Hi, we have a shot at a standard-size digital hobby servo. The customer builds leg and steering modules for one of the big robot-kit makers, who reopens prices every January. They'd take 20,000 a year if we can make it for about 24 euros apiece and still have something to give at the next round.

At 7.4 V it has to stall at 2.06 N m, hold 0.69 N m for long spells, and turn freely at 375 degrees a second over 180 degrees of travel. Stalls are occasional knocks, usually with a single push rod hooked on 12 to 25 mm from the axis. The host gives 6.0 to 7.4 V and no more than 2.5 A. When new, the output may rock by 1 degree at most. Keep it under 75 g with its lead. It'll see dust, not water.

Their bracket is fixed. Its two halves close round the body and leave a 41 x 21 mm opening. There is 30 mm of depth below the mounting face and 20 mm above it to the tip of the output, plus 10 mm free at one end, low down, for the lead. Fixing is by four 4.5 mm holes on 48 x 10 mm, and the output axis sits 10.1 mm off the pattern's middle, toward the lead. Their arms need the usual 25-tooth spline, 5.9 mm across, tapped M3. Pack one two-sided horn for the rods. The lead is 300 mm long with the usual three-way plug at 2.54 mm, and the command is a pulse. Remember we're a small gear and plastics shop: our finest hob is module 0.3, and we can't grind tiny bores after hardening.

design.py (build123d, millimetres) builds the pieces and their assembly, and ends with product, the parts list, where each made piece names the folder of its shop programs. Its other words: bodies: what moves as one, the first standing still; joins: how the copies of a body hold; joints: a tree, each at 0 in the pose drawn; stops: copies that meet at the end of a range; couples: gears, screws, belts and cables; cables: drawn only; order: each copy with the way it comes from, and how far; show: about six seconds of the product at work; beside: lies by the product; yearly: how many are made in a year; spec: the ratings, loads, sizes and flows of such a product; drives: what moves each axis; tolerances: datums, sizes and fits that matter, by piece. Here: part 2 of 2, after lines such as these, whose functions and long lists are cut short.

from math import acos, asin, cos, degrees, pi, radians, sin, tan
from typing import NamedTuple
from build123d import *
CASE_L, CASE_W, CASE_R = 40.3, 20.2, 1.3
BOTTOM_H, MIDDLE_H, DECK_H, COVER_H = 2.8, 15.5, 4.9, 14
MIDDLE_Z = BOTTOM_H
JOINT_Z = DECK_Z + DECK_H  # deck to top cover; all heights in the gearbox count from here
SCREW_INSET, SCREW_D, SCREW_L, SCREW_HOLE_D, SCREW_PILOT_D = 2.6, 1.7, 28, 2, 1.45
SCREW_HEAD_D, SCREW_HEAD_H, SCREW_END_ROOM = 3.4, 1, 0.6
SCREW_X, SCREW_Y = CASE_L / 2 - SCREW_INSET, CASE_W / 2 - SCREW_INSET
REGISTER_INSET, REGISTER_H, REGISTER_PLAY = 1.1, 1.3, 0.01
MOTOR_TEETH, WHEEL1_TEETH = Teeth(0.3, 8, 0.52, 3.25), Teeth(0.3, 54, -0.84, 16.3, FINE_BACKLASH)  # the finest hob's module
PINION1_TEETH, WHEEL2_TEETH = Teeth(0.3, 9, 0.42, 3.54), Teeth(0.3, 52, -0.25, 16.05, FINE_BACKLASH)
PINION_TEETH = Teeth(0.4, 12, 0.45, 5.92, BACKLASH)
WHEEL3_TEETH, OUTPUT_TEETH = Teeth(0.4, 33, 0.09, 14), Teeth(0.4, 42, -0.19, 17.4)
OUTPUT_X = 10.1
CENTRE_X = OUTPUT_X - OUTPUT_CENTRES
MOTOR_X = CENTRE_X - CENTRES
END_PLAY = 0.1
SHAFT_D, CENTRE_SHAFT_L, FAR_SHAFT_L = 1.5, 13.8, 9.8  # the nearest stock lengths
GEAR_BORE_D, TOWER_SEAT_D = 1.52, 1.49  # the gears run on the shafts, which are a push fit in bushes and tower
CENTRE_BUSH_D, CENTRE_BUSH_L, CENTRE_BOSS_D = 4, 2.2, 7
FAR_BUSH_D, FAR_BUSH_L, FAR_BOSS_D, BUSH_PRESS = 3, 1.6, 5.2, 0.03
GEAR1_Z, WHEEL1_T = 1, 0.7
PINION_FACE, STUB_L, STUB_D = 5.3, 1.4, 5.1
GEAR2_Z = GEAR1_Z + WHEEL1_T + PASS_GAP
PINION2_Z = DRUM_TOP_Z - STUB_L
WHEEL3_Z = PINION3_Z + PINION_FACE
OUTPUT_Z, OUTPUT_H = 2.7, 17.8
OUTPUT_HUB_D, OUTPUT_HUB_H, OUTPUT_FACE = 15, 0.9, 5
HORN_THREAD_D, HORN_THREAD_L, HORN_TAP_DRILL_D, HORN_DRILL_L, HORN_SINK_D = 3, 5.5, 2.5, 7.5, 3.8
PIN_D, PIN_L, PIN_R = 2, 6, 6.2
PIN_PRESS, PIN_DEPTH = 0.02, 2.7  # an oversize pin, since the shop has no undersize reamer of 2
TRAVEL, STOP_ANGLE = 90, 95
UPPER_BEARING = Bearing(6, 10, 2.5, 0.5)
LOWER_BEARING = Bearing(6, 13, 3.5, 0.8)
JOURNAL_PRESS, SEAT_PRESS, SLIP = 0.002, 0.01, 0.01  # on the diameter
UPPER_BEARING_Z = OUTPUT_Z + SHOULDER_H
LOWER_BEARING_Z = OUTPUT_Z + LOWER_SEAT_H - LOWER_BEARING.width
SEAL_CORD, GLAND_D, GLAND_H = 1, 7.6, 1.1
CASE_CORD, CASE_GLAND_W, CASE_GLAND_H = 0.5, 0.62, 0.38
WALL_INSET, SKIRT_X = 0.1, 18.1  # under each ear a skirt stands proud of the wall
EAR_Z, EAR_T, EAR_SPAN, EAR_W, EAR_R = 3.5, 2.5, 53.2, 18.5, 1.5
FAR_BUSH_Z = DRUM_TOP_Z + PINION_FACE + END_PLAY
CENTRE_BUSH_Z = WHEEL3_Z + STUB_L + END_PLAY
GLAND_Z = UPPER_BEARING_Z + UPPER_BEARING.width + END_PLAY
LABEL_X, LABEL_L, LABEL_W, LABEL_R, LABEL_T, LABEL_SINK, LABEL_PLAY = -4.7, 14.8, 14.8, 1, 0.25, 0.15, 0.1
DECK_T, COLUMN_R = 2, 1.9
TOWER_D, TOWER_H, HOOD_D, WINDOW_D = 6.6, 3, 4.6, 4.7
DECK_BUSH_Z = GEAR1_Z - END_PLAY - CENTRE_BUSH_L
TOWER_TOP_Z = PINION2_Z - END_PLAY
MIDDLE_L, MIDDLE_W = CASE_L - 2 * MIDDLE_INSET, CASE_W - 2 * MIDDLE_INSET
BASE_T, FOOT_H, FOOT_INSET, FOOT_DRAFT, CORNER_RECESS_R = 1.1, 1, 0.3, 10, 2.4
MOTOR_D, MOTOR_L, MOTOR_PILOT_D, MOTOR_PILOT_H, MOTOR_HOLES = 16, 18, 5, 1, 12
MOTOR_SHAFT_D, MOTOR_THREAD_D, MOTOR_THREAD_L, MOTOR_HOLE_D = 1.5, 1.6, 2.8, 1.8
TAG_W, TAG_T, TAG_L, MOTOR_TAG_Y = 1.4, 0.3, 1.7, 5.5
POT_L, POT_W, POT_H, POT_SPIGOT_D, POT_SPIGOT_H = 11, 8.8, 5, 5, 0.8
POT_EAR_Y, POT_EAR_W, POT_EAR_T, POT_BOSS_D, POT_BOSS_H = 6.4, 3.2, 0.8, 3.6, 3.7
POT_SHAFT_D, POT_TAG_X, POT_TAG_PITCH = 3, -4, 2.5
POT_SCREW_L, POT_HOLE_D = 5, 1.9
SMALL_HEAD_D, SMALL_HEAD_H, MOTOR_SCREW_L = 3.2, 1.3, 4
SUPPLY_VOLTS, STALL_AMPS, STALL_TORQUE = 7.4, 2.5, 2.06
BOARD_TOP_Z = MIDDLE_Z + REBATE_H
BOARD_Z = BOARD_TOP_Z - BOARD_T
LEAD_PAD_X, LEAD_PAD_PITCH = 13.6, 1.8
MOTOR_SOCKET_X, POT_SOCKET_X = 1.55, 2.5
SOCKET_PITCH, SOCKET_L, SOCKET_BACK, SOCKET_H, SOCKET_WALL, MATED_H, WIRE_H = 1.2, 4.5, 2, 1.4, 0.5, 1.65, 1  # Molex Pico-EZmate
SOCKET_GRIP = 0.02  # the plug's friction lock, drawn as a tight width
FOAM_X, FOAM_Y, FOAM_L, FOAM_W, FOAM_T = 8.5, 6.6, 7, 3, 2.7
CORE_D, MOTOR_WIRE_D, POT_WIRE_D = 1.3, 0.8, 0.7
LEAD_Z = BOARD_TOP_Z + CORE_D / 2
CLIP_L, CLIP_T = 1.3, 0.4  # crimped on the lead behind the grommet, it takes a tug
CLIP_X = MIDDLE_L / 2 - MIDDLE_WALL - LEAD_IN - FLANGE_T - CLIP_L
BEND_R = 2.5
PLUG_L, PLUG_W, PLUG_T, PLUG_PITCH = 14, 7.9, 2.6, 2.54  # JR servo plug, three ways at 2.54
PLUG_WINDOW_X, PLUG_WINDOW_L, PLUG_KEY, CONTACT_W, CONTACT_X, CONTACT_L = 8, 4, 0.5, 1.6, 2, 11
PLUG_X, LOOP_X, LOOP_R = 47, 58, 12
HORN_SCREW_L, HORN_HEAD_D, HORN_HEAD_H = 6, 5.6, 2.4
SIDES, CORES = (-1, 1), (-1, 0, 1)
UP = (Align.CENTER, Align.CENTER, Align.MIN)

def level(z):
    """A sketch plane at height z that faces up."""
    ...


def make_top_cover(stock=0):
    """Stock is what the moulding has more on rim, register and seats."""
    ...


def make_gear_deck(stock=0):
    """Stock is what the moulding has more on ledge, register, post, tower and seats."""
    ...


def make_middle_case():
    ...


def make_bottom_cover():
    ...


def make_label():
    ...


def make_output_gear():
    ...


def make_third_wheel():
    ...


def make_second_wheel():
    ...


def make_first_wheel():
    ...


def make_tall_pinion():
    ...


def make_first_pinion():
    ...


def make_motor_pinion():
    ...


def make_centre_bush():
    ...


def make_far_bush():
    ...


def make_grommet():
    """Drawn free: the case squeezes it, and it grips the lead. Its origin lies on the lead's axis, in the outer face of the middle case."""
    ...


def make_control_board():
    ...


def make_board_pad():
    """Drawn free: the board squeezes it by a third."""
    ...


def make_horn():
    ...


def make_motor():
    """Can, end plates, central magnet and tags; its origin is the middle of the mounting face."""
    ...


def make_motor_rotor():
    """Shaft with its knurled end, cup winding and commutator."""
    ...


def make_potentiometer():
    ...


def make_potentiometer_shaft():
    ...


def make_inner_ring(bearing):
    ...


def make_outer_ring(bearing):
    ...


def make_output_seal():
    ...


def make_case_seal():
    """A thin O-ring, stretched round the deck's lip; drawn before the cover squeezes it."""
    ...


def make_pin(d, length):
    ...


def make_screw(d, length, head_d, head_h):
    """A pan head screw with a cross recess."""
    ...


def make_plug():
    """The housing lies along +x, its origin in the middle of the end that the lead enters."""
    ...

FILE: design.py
def make_plug_contact():
    with BuildPart() as contact:
        Box(CONTACT_L, CONTACT_W, CONTACT_W, align=(Align.MIN, Align.CENTER, Align.CENTER))
        with Locations((CONTACT_L, 0, 0)):
            Box(CONTACT_L, CONTACT_W / 2, CONTACT_W / 2, mode=Mode.SUBTRACT)
    return contact.part


def make_lead_clip():
    with BuildPart() as clip:
        with BuildSketch(Plane.YZ):
            SlotOverall(3 * CORE_D + 2 * CLIP_T, CORE_D + 2 * CLIP_T)
            SlotOverall(3 * CORE_D, CORE_D, mode=Mode.SUBTRACT)
        extrude(amount=CLIP_L)
    return clip.part


def wire_plug_outline(ways, wider=0):
    """Its nose, where the wires leave toward +x, lets it in one way round only."""
    from_left = (Align.MIN, Align.CENTER)
    with BuildSketch(level(SOCKET_WALL)) as outline:
        with Locations((SOCKET_WALL - SOCKET_BACK, 0)):
            Rectangle(SOCKET_L - 2 * SOCKET_WALL, (ways + 1.5) * SOCKET_PITCH - 2 * SOCKET_WALL + wider, align=from_left)
            Rectangle(SOCKET_L - SOCKET_WALL, ways * SOCKET_PITCH, align=from_left)
    return outline.sketch


def make_wire_socket(ways):
    with BuildPart() as socket:
        with Locations((SOCKET_L / 2 - SOCKET_BACK, 0, 0)):
            Box(SOCKET_L, (ways + 1.5) * SOCKET_PITCH, SOCKET_H, align=UP)
        extrude(wire_plug_outline(ways), SOCKET_H, mode=Mode.SUBTRACT)
    return socket.part


def make_wire_plug(ways, wire_d):
    with BuildPart() as plug:
        extrude(wire_plug_outline(ways, SOCKET_GRIP), MATED_H - SOCKET_WALL)
        with BuildSketch(Plane.YZ):
            with Locations((0, WIRE_H)), GridLocations(SOCKET_PITCH, 0, ways, 1):
                Circle(wire_d / 2)
        extrude(amount=SOCKET_L, mode=Mode.SUBTRACT)
    return plug.part


def meshed(wheel_turn, wheel, pinion, side):
    """The turn at which a pinion's teeth fall between those of a wheel; it stands in the direction side from the wheel."""
    return (side + 180 + ((side - wheel_turn) * wheel.count - 180) / pinion.count) % (360 / pinion.count)


def on_output(z):
    return Location((OUTPUT_X, 0, JOINT_Z + z))


def on_centre(z, turn=0):
    return Location((CENTRE_X, 0, JOINT_Z + z), (0, 0, turn))


def on_motor(z, turn=0):
    return Location((MOTOR_X, 0, JOINT_Z + z), (0, 0, turn))


HALF_TURN, HEAD_DOWN = (0, 0, 180), (0, 180, 0)
PLUG_AT = Location((PLUG_X, -2 * LOOP_R, PLUG_T / 2), HALF_TURN)
MOTOR_SOCKET_AT, POT_SOCKET_AT = Location((MOTOR_SOCKET_X, 0, BOARD_Z), HEAD_DOWN), Location((POT_SOCKET_X, 0, BOARD_TOP_Z))
GEAR3_TURN = meshed(0, OUTPUT_TEETH, PINION_TEETH, 180)
GEAR2_TURN = meshed(GEAR3_TURN, WHEEL3_TEETH, PINION_TEETH, 180)
GEAR1_TURN = meshed(GEAR2_TURN, WHEEL2_TEETH, PINION1_TEETH, 0)
MOTOR_TURN = meshed(GEAR1_TURN, WHEEL1_TEETH, MOTOR_TEETH, 180)
HORN_AT, HORN_SCREW_AT = Location((19, 19, 0)), Location((32, 10, HORN_HEAD_H), HEAD_DOWN)

if __name__ == "__main__":
    tall_pinion, centre_bush, board_pad, contact = make_tall_pinion(), make_centre_bush(), make_board_pad(), make_plug_contact()
    case_screw = make_screw(SCREW_D, SCREW_L, SCREW_HEAD_D, SCREW_HEAD_H)
    motor_screw = make_screw(MOTOR_THREAD_D, MOTOR_SCREW_L, SMALL_HEAD_D, SMALL_HEAD_H)
    pot_screw = make_screw(SCREW_D, POT_SCREW_L, SMALL_HEAD_D, SMALL_HEAD_H)
    pot_screw_z = JOINT_Z - DECK_T - POT_BOSS_H - POT_EAR_T
    assembly = Compound(children=[
        Location((0, 0, JOINT_Z)) * make_gear_deck(),  # Gear deck-1
        Location((0, 0, JOINT_Z)) * make_top_cover(),  # Top cover-1
        Location((0, 0, MIDDLE_Z)) * make_middle_case(),  # Middle case-1
        Location((0, 0, 0)) * make_bottom_cover(),  # Bottom cover-1
        Location((LABEL_X, 0, JOINT_Z + COVER_H - LABEL_SINK)) * make_label(),  # Label-1
        Location((0, 0, JOINT_Z + CASE_GLAND_H / 2)) * make_case_seal(),  # Case seal-1
        *[Location((i * SCREW_X, j * SCREW_Y, FOOT_H), HEAD_DOWN) * case_screw for i in SIDES for j in SIDES],  # Case screw
        *[on_centre(z) * centre_bush for z in (DECK_BUSH_Z, CENTRE_BUSH_Z)],  # Centre bush
        on_motor(FAR_BUSH_Z) * make_far_bush(),  # Far bush-1
        on_centre(DECK_BUSH_Z) * make_pin(SHAFT_D, CENTRE_SHAFT_L),  # Centre shaft-1
        on_motor(TOWER_H) * make_pin(SHAFT_D, FAR_SHAFT_L),  # Far shaft-1
        on_motor(-DECK_T) * make_motor(),  # Motor-1
        on_motor(-DECK_T) * make_motor_rotor(),  # Motor rotor-1
        *[Location((MOTOR_X, j * MOTOR_HOLES / 2, JOINT_Z)) * motor_screw for j in SIDES],  # Motor screw, thread lock
        on_motor(0, MOTOR_TURN) * make_motor_pinion(),  # Motor pinion-1
        on_centre(GEAR1_Z, GEAR1_TURN) * make_first_wheel(),  # First wheel-1
        on_centre(GEAR1_Z, GEAR1_TURN) * make_first_pinion(),  # First pinion-1
        on_motor(GEAR2_Z, GEAR2_TURN) * make_second_wheel(),  # Second wheel-1
        on_motor(PINION2_Z, GEAR2_TURN) * tall_pinion,  # Tall pinion-1
        on_centre(WHEEL3_Z, GEAR3_TURN) * make_third_wheel(),  # Third wheel-1
        on_centre(WHEEL3_Z + STUB_L, GEAR3_TURN) * Rot(HEAD_DOWN) * tall_pinion,  # Tall pinion-2
        on_output(OUTPUT_Z) * make_output_gear(),  # Output gear-1
        Location((OUTPUT_X + PIN_R, 0, JOINT_Z + OUTPUT_Z + OUTPUT_HUB_H + OUTPUT_FACE - PIN_DEPTH)) * make_pin(PIN_D + PIN_PRESS, PIN_L),  # Stop pin-1
        on_output(LOWER_BEARING_Z) * make_inner_ring(LOWER_BEARING),  # Lower bearing inner ring-1
        on_output(LOWER_BEARING_Z) * make_outer_ring(LOWER_BEARING),  # Lower bearing outer ring-1
        on_output(UPPER_BEARING_Z) * make_inner_ring(UPPER_BEARING),  # Upper bearing inner ring-1
        on_output(UPPER_BEARING_Z) * make_outer_ring(UPPER_BEARING),  # Upper bearing outer ring-1
        on_output(GLAND_Z + GLAND_H / 2) * make_output_seal(),  # Output seal-1
        on_output(-DECK_T) * make_potentiometer(),  # Potentiometer-1
        on_output(-DECK_T) * make_potentiometer_shaft(),  # Potentiometer shaft-1
        *[Location((OUTPUT_X, j * POT_EAR_Y, pot_screw_z), HEAD_DOWN) * pot_screw for j in SIDES],  # Potentiometer screw
        Location((0, 0, BOARD_Z)) * make_control_board(),  # Control board-1
        MOTOR_SOCKET_AT * make_wire_socket(2),  # Motor socket-1
        MOTOR_SOCKET_AT * make_wire_plug(2, MOTOR_WIRE_D),  # Motor plug-1
        POT_SOCKET_AT * make_wire_socket(3),  # Potentiometer socket-1
        POT_SOCKET_AT * make_wire_plug(3, POT_WIRE_D),  # Potentiometer plug-1
        *[Location((FOAM_X, j * FOAM_Y, BASE_T)) * board_pad for j in SIDES],  # Board pad
        Location((CLIP_X, 0, LEAD_Z)) * make_lead_clip(),  # Lead clip-1
        Location((MIDDLE_L / 2, 0, LEAD_Z)) * make_grommet(),  # Grommet-1
        PLUG_AT * make_plug(),  # Plug-1
        *[PLUG_AT * Location((CONTACT_X, k * PLUG_PITCH, 0)) * contact for k in CORES],  # Plug contact
        HORN_AT * make_horn(),  # Horn-1
        HORN_SCREW_AT * make_screw(HORN_THREAD_D, HORN_SCREW_L, HORN_HEAD_D, HORN_HEAD_H),  # Horn screw, thread lock-1
    ])


def thread(d, pitch, length, male=True, y=0):
    return {"male": male, "d": d, "pitch": pitch, "from": [0, y, 0], "to": [0, y, -length]}


def hinge(name, body, x):
    return {"name": name, "type": "hinge", "on": "case", "moves": body, "at": [x, 0, JOINT_Z], "axis": [0, 0, 1]}


def mesh(follows, drive, pinion, wheel, between):
    return {"follows": follows, "drive": drive, "ratio": -wheel.count / pinion.count, "between": between}


def wire(d, colour, *points):
    return {"d": d, "finish": f"{colour} plastic", "through": [["case", list(at), list(way)] for at, way in points]}


def lead_core(k, colour):
    """From its hole in the board, through the grommet and round the loop, to its contact in the plug."""
    y, floor, contact_y, contact_z = k * CORE_D, CORE_D / 2, -2 * LOOP_R - k * PLUG_PITCH, PLUG_T / 2
    return wire(CORE_D, colour,
                ((LEAD_PAD_X, k * LEAD_PAD_PITCH, LEAD_Z), PLUS_X), ((CLIP_X + CLIP_L / 2, y, LEAD_Z), PLUS_X), ((EAR_SPAN / 2, y, LEAD_Z), PLUS_X),
                ((LOOP_X, y, floor), PLUS_X), ((LOOP_X + LOOP_R + y, -LOOP_R, floor), MINUS_Y), ((LOOP_X, -2 * LOOP_R - y, floor), MINUS_X),
                ((PLUG_X, contact_y, contact_z), MINUS_X), ((PLUG_X - CONTACT_X, contact_y, contact_z), MINUS_X))


def motor_wire(j, colour):
    """From its tag, round a bight under the motor, to the plug."""
    x, y, z = MOTOR_X - TAG_T / 2, SOCKET_PITCH / 2, BOARD_Z - WIRE_H
    r = (MOTOR_TAG_Y - y) / 2
    return wire(MOTOR_WIRE_D, colour, ((x, j * MOTOR_TAG_Y, z), MINUS_X), ((x - r, j * (y + r), z), (0, -j, 0)), ((x, j * y, z), PLUS_X),
                ((MOTOR_SOCKET_X, j * y, z), PLUS_X))


def pot_wire(k, colour):
    """From its tag, round a bight that lets the board be drawn out of the case, to the plug."""
    x, y, tag_z, plug_z = OUTPUT_X + POT_TAG_X + BEND_R, k * SOCKET_PITCH, JOINT_Z - DECK_T - POT_H - TAG_L, BOARD_TOP_Z + WIRE_H
    r = (tag_z - BEND_R - plug_z) / 2
    return wire(POT_WIRE_D, colour,
                ((x - BEND_R, k * POT_TAG_PITCH, tag_z), MINUS_Z), ((x, k * POT_TAG_PITCH, tag_z - BEND_R), PLUS_X), ((x + r, y, plug_z + r), MINUS_Z),
                ((x, y, plug_z), MINUS_X), ((POT_SOCKET_X, y, plug_z), MINUS_X))


def held(x, z, d, size):
    """A milled seat or post whose place sets a centre distance."""
    return {"at": [x, 0, z], "d": d, "size": size, "position": 0.04}


def above(*copies, travel=25):
    return {"put": list(copies), "from": [0, 0, 1], "travel": travel}


def below(*copies, travel=25):
    return {"put": list(copies), "from": [0, 0, -1], "travel": travel}


def group(name, first, *steps):
    return {"group": name, "steps": [{"put": first}, *steps]}


PLUS_X, MINUS_X, MINUS_Y, MINUS_Z = (1, 0, 0), (-1, 0, 0), (0, -1, 0), (0, 0, -1)
NYLON = {"material": "PA6-GF30", "finish": "black plastic"}
WHEEL_ALLOY = {"material": "aluminium 7075-T6", "finish": "nickel"}
PINION_STEEL = {"material": "alloy steel 42CrMo4", "finish": "steel"}
MOTOR = "coreless DC motor 16 x 18, 7.4 V, 2.4 ohm, 24000 rpm, 8.8 mN m stalled, knurled shaft end"
POTENTIOMETER = "servo potentiometer 5k linear, 220 deg, split blade shaft"
CONNECTOR = {"material": "PA6", "finish": "white plastic"}
PLUG = "servo lead, 3 x 22 AWG x 300, with JR plug, 3 A"

product = {
    "name": "High-torque digital servo, standard size, one robot joint",
    "yearly": 20000,
    "pieces": {
        "Top cover": {"folder": "top_cover", **NYLON},
        "Gear deck": {"folder": "gear_deck", **NYLON},
        "Middle case": {"folder": "middle_case", "material": "aluminium 6063-T6", "finish": "#a8161c anodised aluminium"},  # its grooves are bright
        "Bottom cover": {"folder": "bottom_cover", **NYLON},
        "Horn": {"folder": "horn", **NYLON},
        "Label": {"folder": "label", "material": "PET", "finish": "#d81e32 plastic"},
        "Output gear": {"folder": "output_gear", **WHEEL_ALLOY},
        "Third wheel": {"folder": "third_wheel", **WHEEL_ALLOY},
        "Second wheel": {"folder": "second_wheel", **WHEEL_ALLOY},
        "First wheel": {"folder": "first_wheel", **WHEEL_ALLOY},
        "Tall pinion": {"folder": "tall_pinion", **PINION_STEEL},
        "First pinion": {"folder": "first_pinion", **PINION_STEEL},
        "Motor pinion": {"folder": "motor_pinion", "material": "brass C360", "finish": "brass"},
        "Centre bush": {"folder": "centre_bush", "material": "brass C360", "finish": "brass"},
        "Far bush": {"folder": "far_bush", "material": "brass C360", "finish": "brass"},
        "Control board": {"folder": "control_board", "material": "FR4"},
        "Board pad": {"folder": "board_pad", "material": "foam", "finish": "dark grey foam"},
        "Grommet": {"folder": "grommet", "material": "rubber NBR", "finish": "black rubber"},
        "Motor": {"bought": MOTOR, "finish": "steel", "grams": 18.5,
                  "threads": [thread(MOTOR_THREAD_D, 0.35, MOTOR_THREAD_L, False, j * MOTOR_HOLES / 2) for j in SIDES]},
        "Motor rotor": {"bought": MOTOR, "finish": "copper", "grams": 2.5},
        "Potentiometer": {"bought": POTENTIOMETER, "finish": "#1f5c3a plastic", "grams": 1.6},
        "Potentiometer shaft": {"bought": POTENTIOMETER, "finish": "brass", "grams": 0.6},
        "Upper bearing inner ring": {"bought": "ball bearing MR106, 6 x 10 x 2.5", "finish": "steel", "grams": 0.2},
        "Upper bearing outer ring": {"bought": "ball bearing MR106, 6 x 10 x 2.5", "finish": "steel", "grams": 0.4},
        "Lower bearing inner ring": {"bought": "ball bearing 686, open, 6 x 13 x 3.5", "finish": "steel", "grams": 0.5},
        "Lower bearing outer ring": {"bought": "ball bearing 686, open, 6 x 13 x 3.5", "finish": "steel", "grams": 1.4},
        "Centre shaft": {"bought": "needle roller 1.5 x 13.8, DIN 5402, hardened and ground", "material": "bearing steel 100Cr6", "finish": "steel"},
        "Far shaft": {"bought": "needle roller 1.5 x 9.8, DIN 5402, hardened and ground", "material": "bearing steel 100Cr6", "finish": "steel"},
        "Stop pin": {"bought": "oversize dowel pin 2.02 x 6, hardened and ground", "material": "bearing steel 100Cr6", "finish": "steel"},
        "Output seal": {"bought": "ORING 6x1"},
        "Case seal": {"bought": "O-ring 34 x 0.5, NBR", "material": "rubber NBR", "finish": "black rubber"},
        "Case screw": {"bought": "thread-forming screw 1.7 x 28, small pan head, cross recess", "material": "steel", "finish": "blackened steel",
                       "threads": [thread(SCREW_D, -0.5, SCREW_L)]},
        "Motor screw, thread lock": {"bought": "ISO7045 M1.6x4"},
        "Potentiometer screw": {"bought": "thread-forming screw 1.7 x 5, pan head, cross recess", "material": "steel", "finish": "zinc steel",
                                "threads": [thread(SCREW_D, -0.5, POT_SCREW_L)]},
        "Horn screw, thread lock": {"bought": "ISO7045 M3x6", "finish": "blackened steel"},
        "Plug": {"bought": PLUG, "material": "PA6", "finish": "black plastic", "grams": 0.25},  # the housing alone: the lead's 4 g are not counted
        "Plug contact": {"bought": PLUG, "material": "phosphor bronze", "finish": "gold", "grams": 0.08},
        "Lead clip": {"bought": "brass crimp band for a flat lead of 3.9 x 1.3", "material": "brass C260", "finish": "brass"},
        "Motor socket": {"bought": "Molex Pico-EZmate header 78171-0002, 2 ways, 3 A", **CONNECTOR},
        "Motor plug": {"bought": "Molex Pico-EZmate plug 78172-0002, 2 ways, 3 A, on 28 AWG wires", **CONNECTOR},
        "Potentiometer socket": {"bought": "Molex Pico-EZmate header 78171-0003, 3 ways", **CONNECTOR},
        "Potentiometer plug": {"bought": "Molex Pico-EZmate plug 78172-0003, 3 ways, on 30 AWG wires", **CONNECTOR},
    },
    "bodies": {
        "case": ["Gear deck-1"],
        "output": ["Output gear-1", "Stop pin-1", "Upper bearing inner ring-1", "Lower bearing outer ring-1", "Potentiometer shaft-1"],
        "gear 3": ["Third wheel-1", "Tall pinion-2"],
        "gear 2": ["Second wheel-1", "Tall pinion-1"],
        "gear 1": ["First wheel-1", "First pinion-1"],
        "rotor": ["Motor rotor-1", "Motor pinion-1"],
    },
    "joins": [
        ["Tall pinion-2", "Third wheel-1", "press"], ["Tall pinion-1", "Second wheel-1", "press"], ["First pinion-1", "First wheel-1", "press"],
        ["Motor rotor-1", "Motor pinion-1", "press"], ["Stop pin-1", "Output gear-1", "press"],
        ["Centre bush-1", "Gear deck-1", "press"], ["Centre bush-2", "Top cover-1", "press"], ["Far bush-1", "Top cover-1", "press"],
        ["Upper bearing inner ring-1", "Output gear-1", "press"], ["Lower bearing outer ring-1", "Output gear-1", "press"],
        ["Label-1", "Top cover-1", "glue"], ["Board pad-1", "Bottom cover-1", "glue"], ["Board pad-2", "Bottom cover-1", "glue"],  # self-adhesive
        ["Motor socket-1", "Control board-1", "solder"], ["Potentiometer socket-1", "Control board-1", "solder"],
        ["Motor plug-1", "Motor socket-1", "press"], ["Potentiometer plug-1", "Potentiometer socket-1", "press"],
    ],
    "joints": [
        {**hinge("output", "output", OUTPUT_X), "range": [-TRAVEL, TRAVEL]},
        hinge("gear 3", "gear 3", CENTRE_X), hinge("gear 2", "gear 2", MOTOR_X), hinge("gear 1", "gear 1", CENTRE_X), hinge("rotor", "rotor", MOTOR_X),
    ],
    "stops": [{"joint": "output", "at": side * STOP_ANGLE, "between": ["Stop pin-1", "Top cover-1"]} for side in SIDES],
    "couples": [
        mesh("gear 3", "output", PINION_TEETH, OUTPUT_TEETH, ["Tall pinion-2", "Output gear-1"]),
        mesh("gear 2", "gear 3", PINION_TEETH, WHEEL3_TEETH, ["Tall pinion-1", "Third wheel-1"]),
        mesh("gear 1", "gear 2", PINION1_TEETH, WHEEL2_TEETH, ["First pinion-1", "Second wheel-1"]),
        mesh("rotor", "gear 1", MOTOR_TEETH, WHEEL1_TEETH, ["Motor pinion-1", "First wheel-1"]),
    ],

    "drives": [{"joint": "output", "by": ["Motor-1", "Motor rotor-1"], "rated": 0.69, "peak": STALL_TORQUE, "speed": 375, "brake": False}],
    # Rails and loads:
    #   VBAT, 6.0 to 7.4 V, 2.5 A stalled: from the host, by the lead's red and brown cores, to the bridge Q1 to Q4, its drivers U3 and U4, and the regulator U2
    #   +3V3, 5 mA: from U2 to the controller U1 and the potentiometer
    #   Motor: the bridge, by two wires plugged into J2; it brakes between pulses, and U1's comparator on the shunt limits it to 2.7 A (7.6 mN m)
    #   Potentiometer: U1's ADC, by three wires plugged into J3. Command pulse: orange core, to U1's timer
    #   No holding brake, fan, fuse or stop button: the host cuts the supply
    #   U1's program, which trims the neutral and cuts the drive back in a lasting stall, is loaded at the board's test pads; it is not part of this design
    "cables": [
        lead_core(1, "#f08a24"), lead_core(0, "#d8342a"), lead_core(-1, "#7a3b26"),
        motor_wire(1, "red"), motor_wire(-1, "black"),
        pot_wire(1, "red"), pot_wire(0, "white"), pot_wire(-1, "black"),
    ],
    "order": [
        {"put": ["Gear deck-1"]},
        above("Centre bush-1", "Far shaft-1"),
        group("gear 1", ["First wheel-1"], above("First pinion-1")),
        {"put": ["@gear 1"], "path": [[0, 0, REGISTER_H + END_PLAY - GEAR1_Z], [0, -25, 0]]},  # over the register and under the tower
        above("Centre shaft-1"),
        group("motor", ["Motor-1", "Motor rotor-1"], above("Motor pinion-1")),
        below("@motor"),
        above("Motor screw, thread lock-1", "Motor screw, thread lock-2"),
        group("gear 2", ["Second wheel-1"], above("Tall pinion-1")),
        above("@gear 2"),
        group("output", ["Output gear-1"], above("Stop pin-1"), below("Lower bearing inner ring-1", "Lower bearing outer ring-1")),
        above("@output"),  # with the stop pin at mid travel
        group("gear 3", ["Third wheel-1"], below("Tall pinion-2")),
        above("@gear 3"),
        above("Upper bearing inner ring-1", "Upper bearing outer ring-1"),  # pressed against an anvil that reaches up through the hollow post
        above("Output seal-1", "Case seal-1"),
        group("cover", ["Top cover-1"], below("Centre bush-2", "Far bush-1")),
        above("@cover"),
        below("Potentiometer-1", "Potentiometer shaft-1"),  # centred; the slot's lead-in turns its blade into line
        below("Potentiometer screw-1", "Potentiometer screw-2"),
        below("Middle case-1"),
        above("Plug-1", "Plug contact-1", "Plug contact-2", "Plug contact-3"),  # on the lead, which is soldered to the board through grommet and clip
        group("board", ["Control board-1"], above("Potentiometer socket-1"), below("Motor socket-1"), above("Potentiometer plug-1")),
        group("anchor", ["Grommet-1"], below("Lead clip-1")),
        below("@board", "@anchor"),
        below("Motor plug-1"),
        group("bottom", ["Bottom cover-1"], above("Board pad-1", "Board pad-2")),
        below("@bottom"),
        below("Case screw-1", "Case screw-2", "Case screw-3", "Case screw-4", travel=35),
        above("Label-1"),
        above("Horn-1", "Horn screw, thread lock-1"),  # packed loose; the user fits them to the spline
    ],
    "beside": ["Horn-1", "Horn screw, thread lock-1"],
    "show": [
        {"move": {"output": TRAVEL}, "seconds": 1.2}, {"move": {"output": -TRAVEL}, "seconds": 2},
        {"move": {"output": TRAVEL / 2}, "seconds": 1.5}, {"move": {"output": 0}, "seconds": 1.3},
    ],
    "tolerances": {
        "Gear deck": {"datums": [[0, CASE_W / 2 - REGISTER_INSET / 2, 0], [0, CASE_W / 2 - REGISTER_INSET - REGISTER_PLAY, REGISTER_H / 2],
                                 [CASE_L / 2 - REGISTER_INSET - REGISTER_PLAY, 0, REGISTER_H / 2]],
                      "features": [held(OUTPUT_X, LOWER_BEARING_Z + LOWER_BEARING.width / 2, LOWER_BEARING.bore - SLIP, "js7"),
                                   held(CENTRE_X, DECK_BUSH_Z + CENTRE_BUSH_L / 2, CENTRE_BUSH_D, "H7"),
                                   held(MOTOR_X, (TOWER_H + TOWER_TOP_Z) / 2, TOWER_SEAT_D, "JS8"),
                                   held(MOTOR_X, MOTOR_PILOT_H / 2 - DECK_T, MOTOR_PILOT_D + SLIP, "JS8")]},
        "Top cover": {"datums": [[0, CASE_W / 2 - 3 * WALL_INSET, 0], [0, CASE_W / 2 - REGISTER_INSET, REGISTER_H / 2],
                                 [REGISTER_INSET - CASE_L / 2, 0, REGISTER_H / 2]],
                      "features": [held(OUTPUT_X, UPPER_BEARING_Z + UPPER_BEARING.width / 2, UPPER_BEARING.outside + SLIP, "JS7"),
                                   held(CENTRE_X, CENTRE_BUSH_Z + CENTRE_BUSH_L / 2, CENTRE_BUSH_D, "H7"),
                                   held(MOTOR_X, FAR_BUSH_Z + FAR_BUSH_L / 2, FAR_BUSH_D, "H7")]},
    },
    "spec": {"grams": 64, "volts": SUPPLY_VOLTS, "mates": [["Output gear-1", "M3"]], "loads": [{"joint": "output", "newton_metres": STALL_TORQUE}]},
}
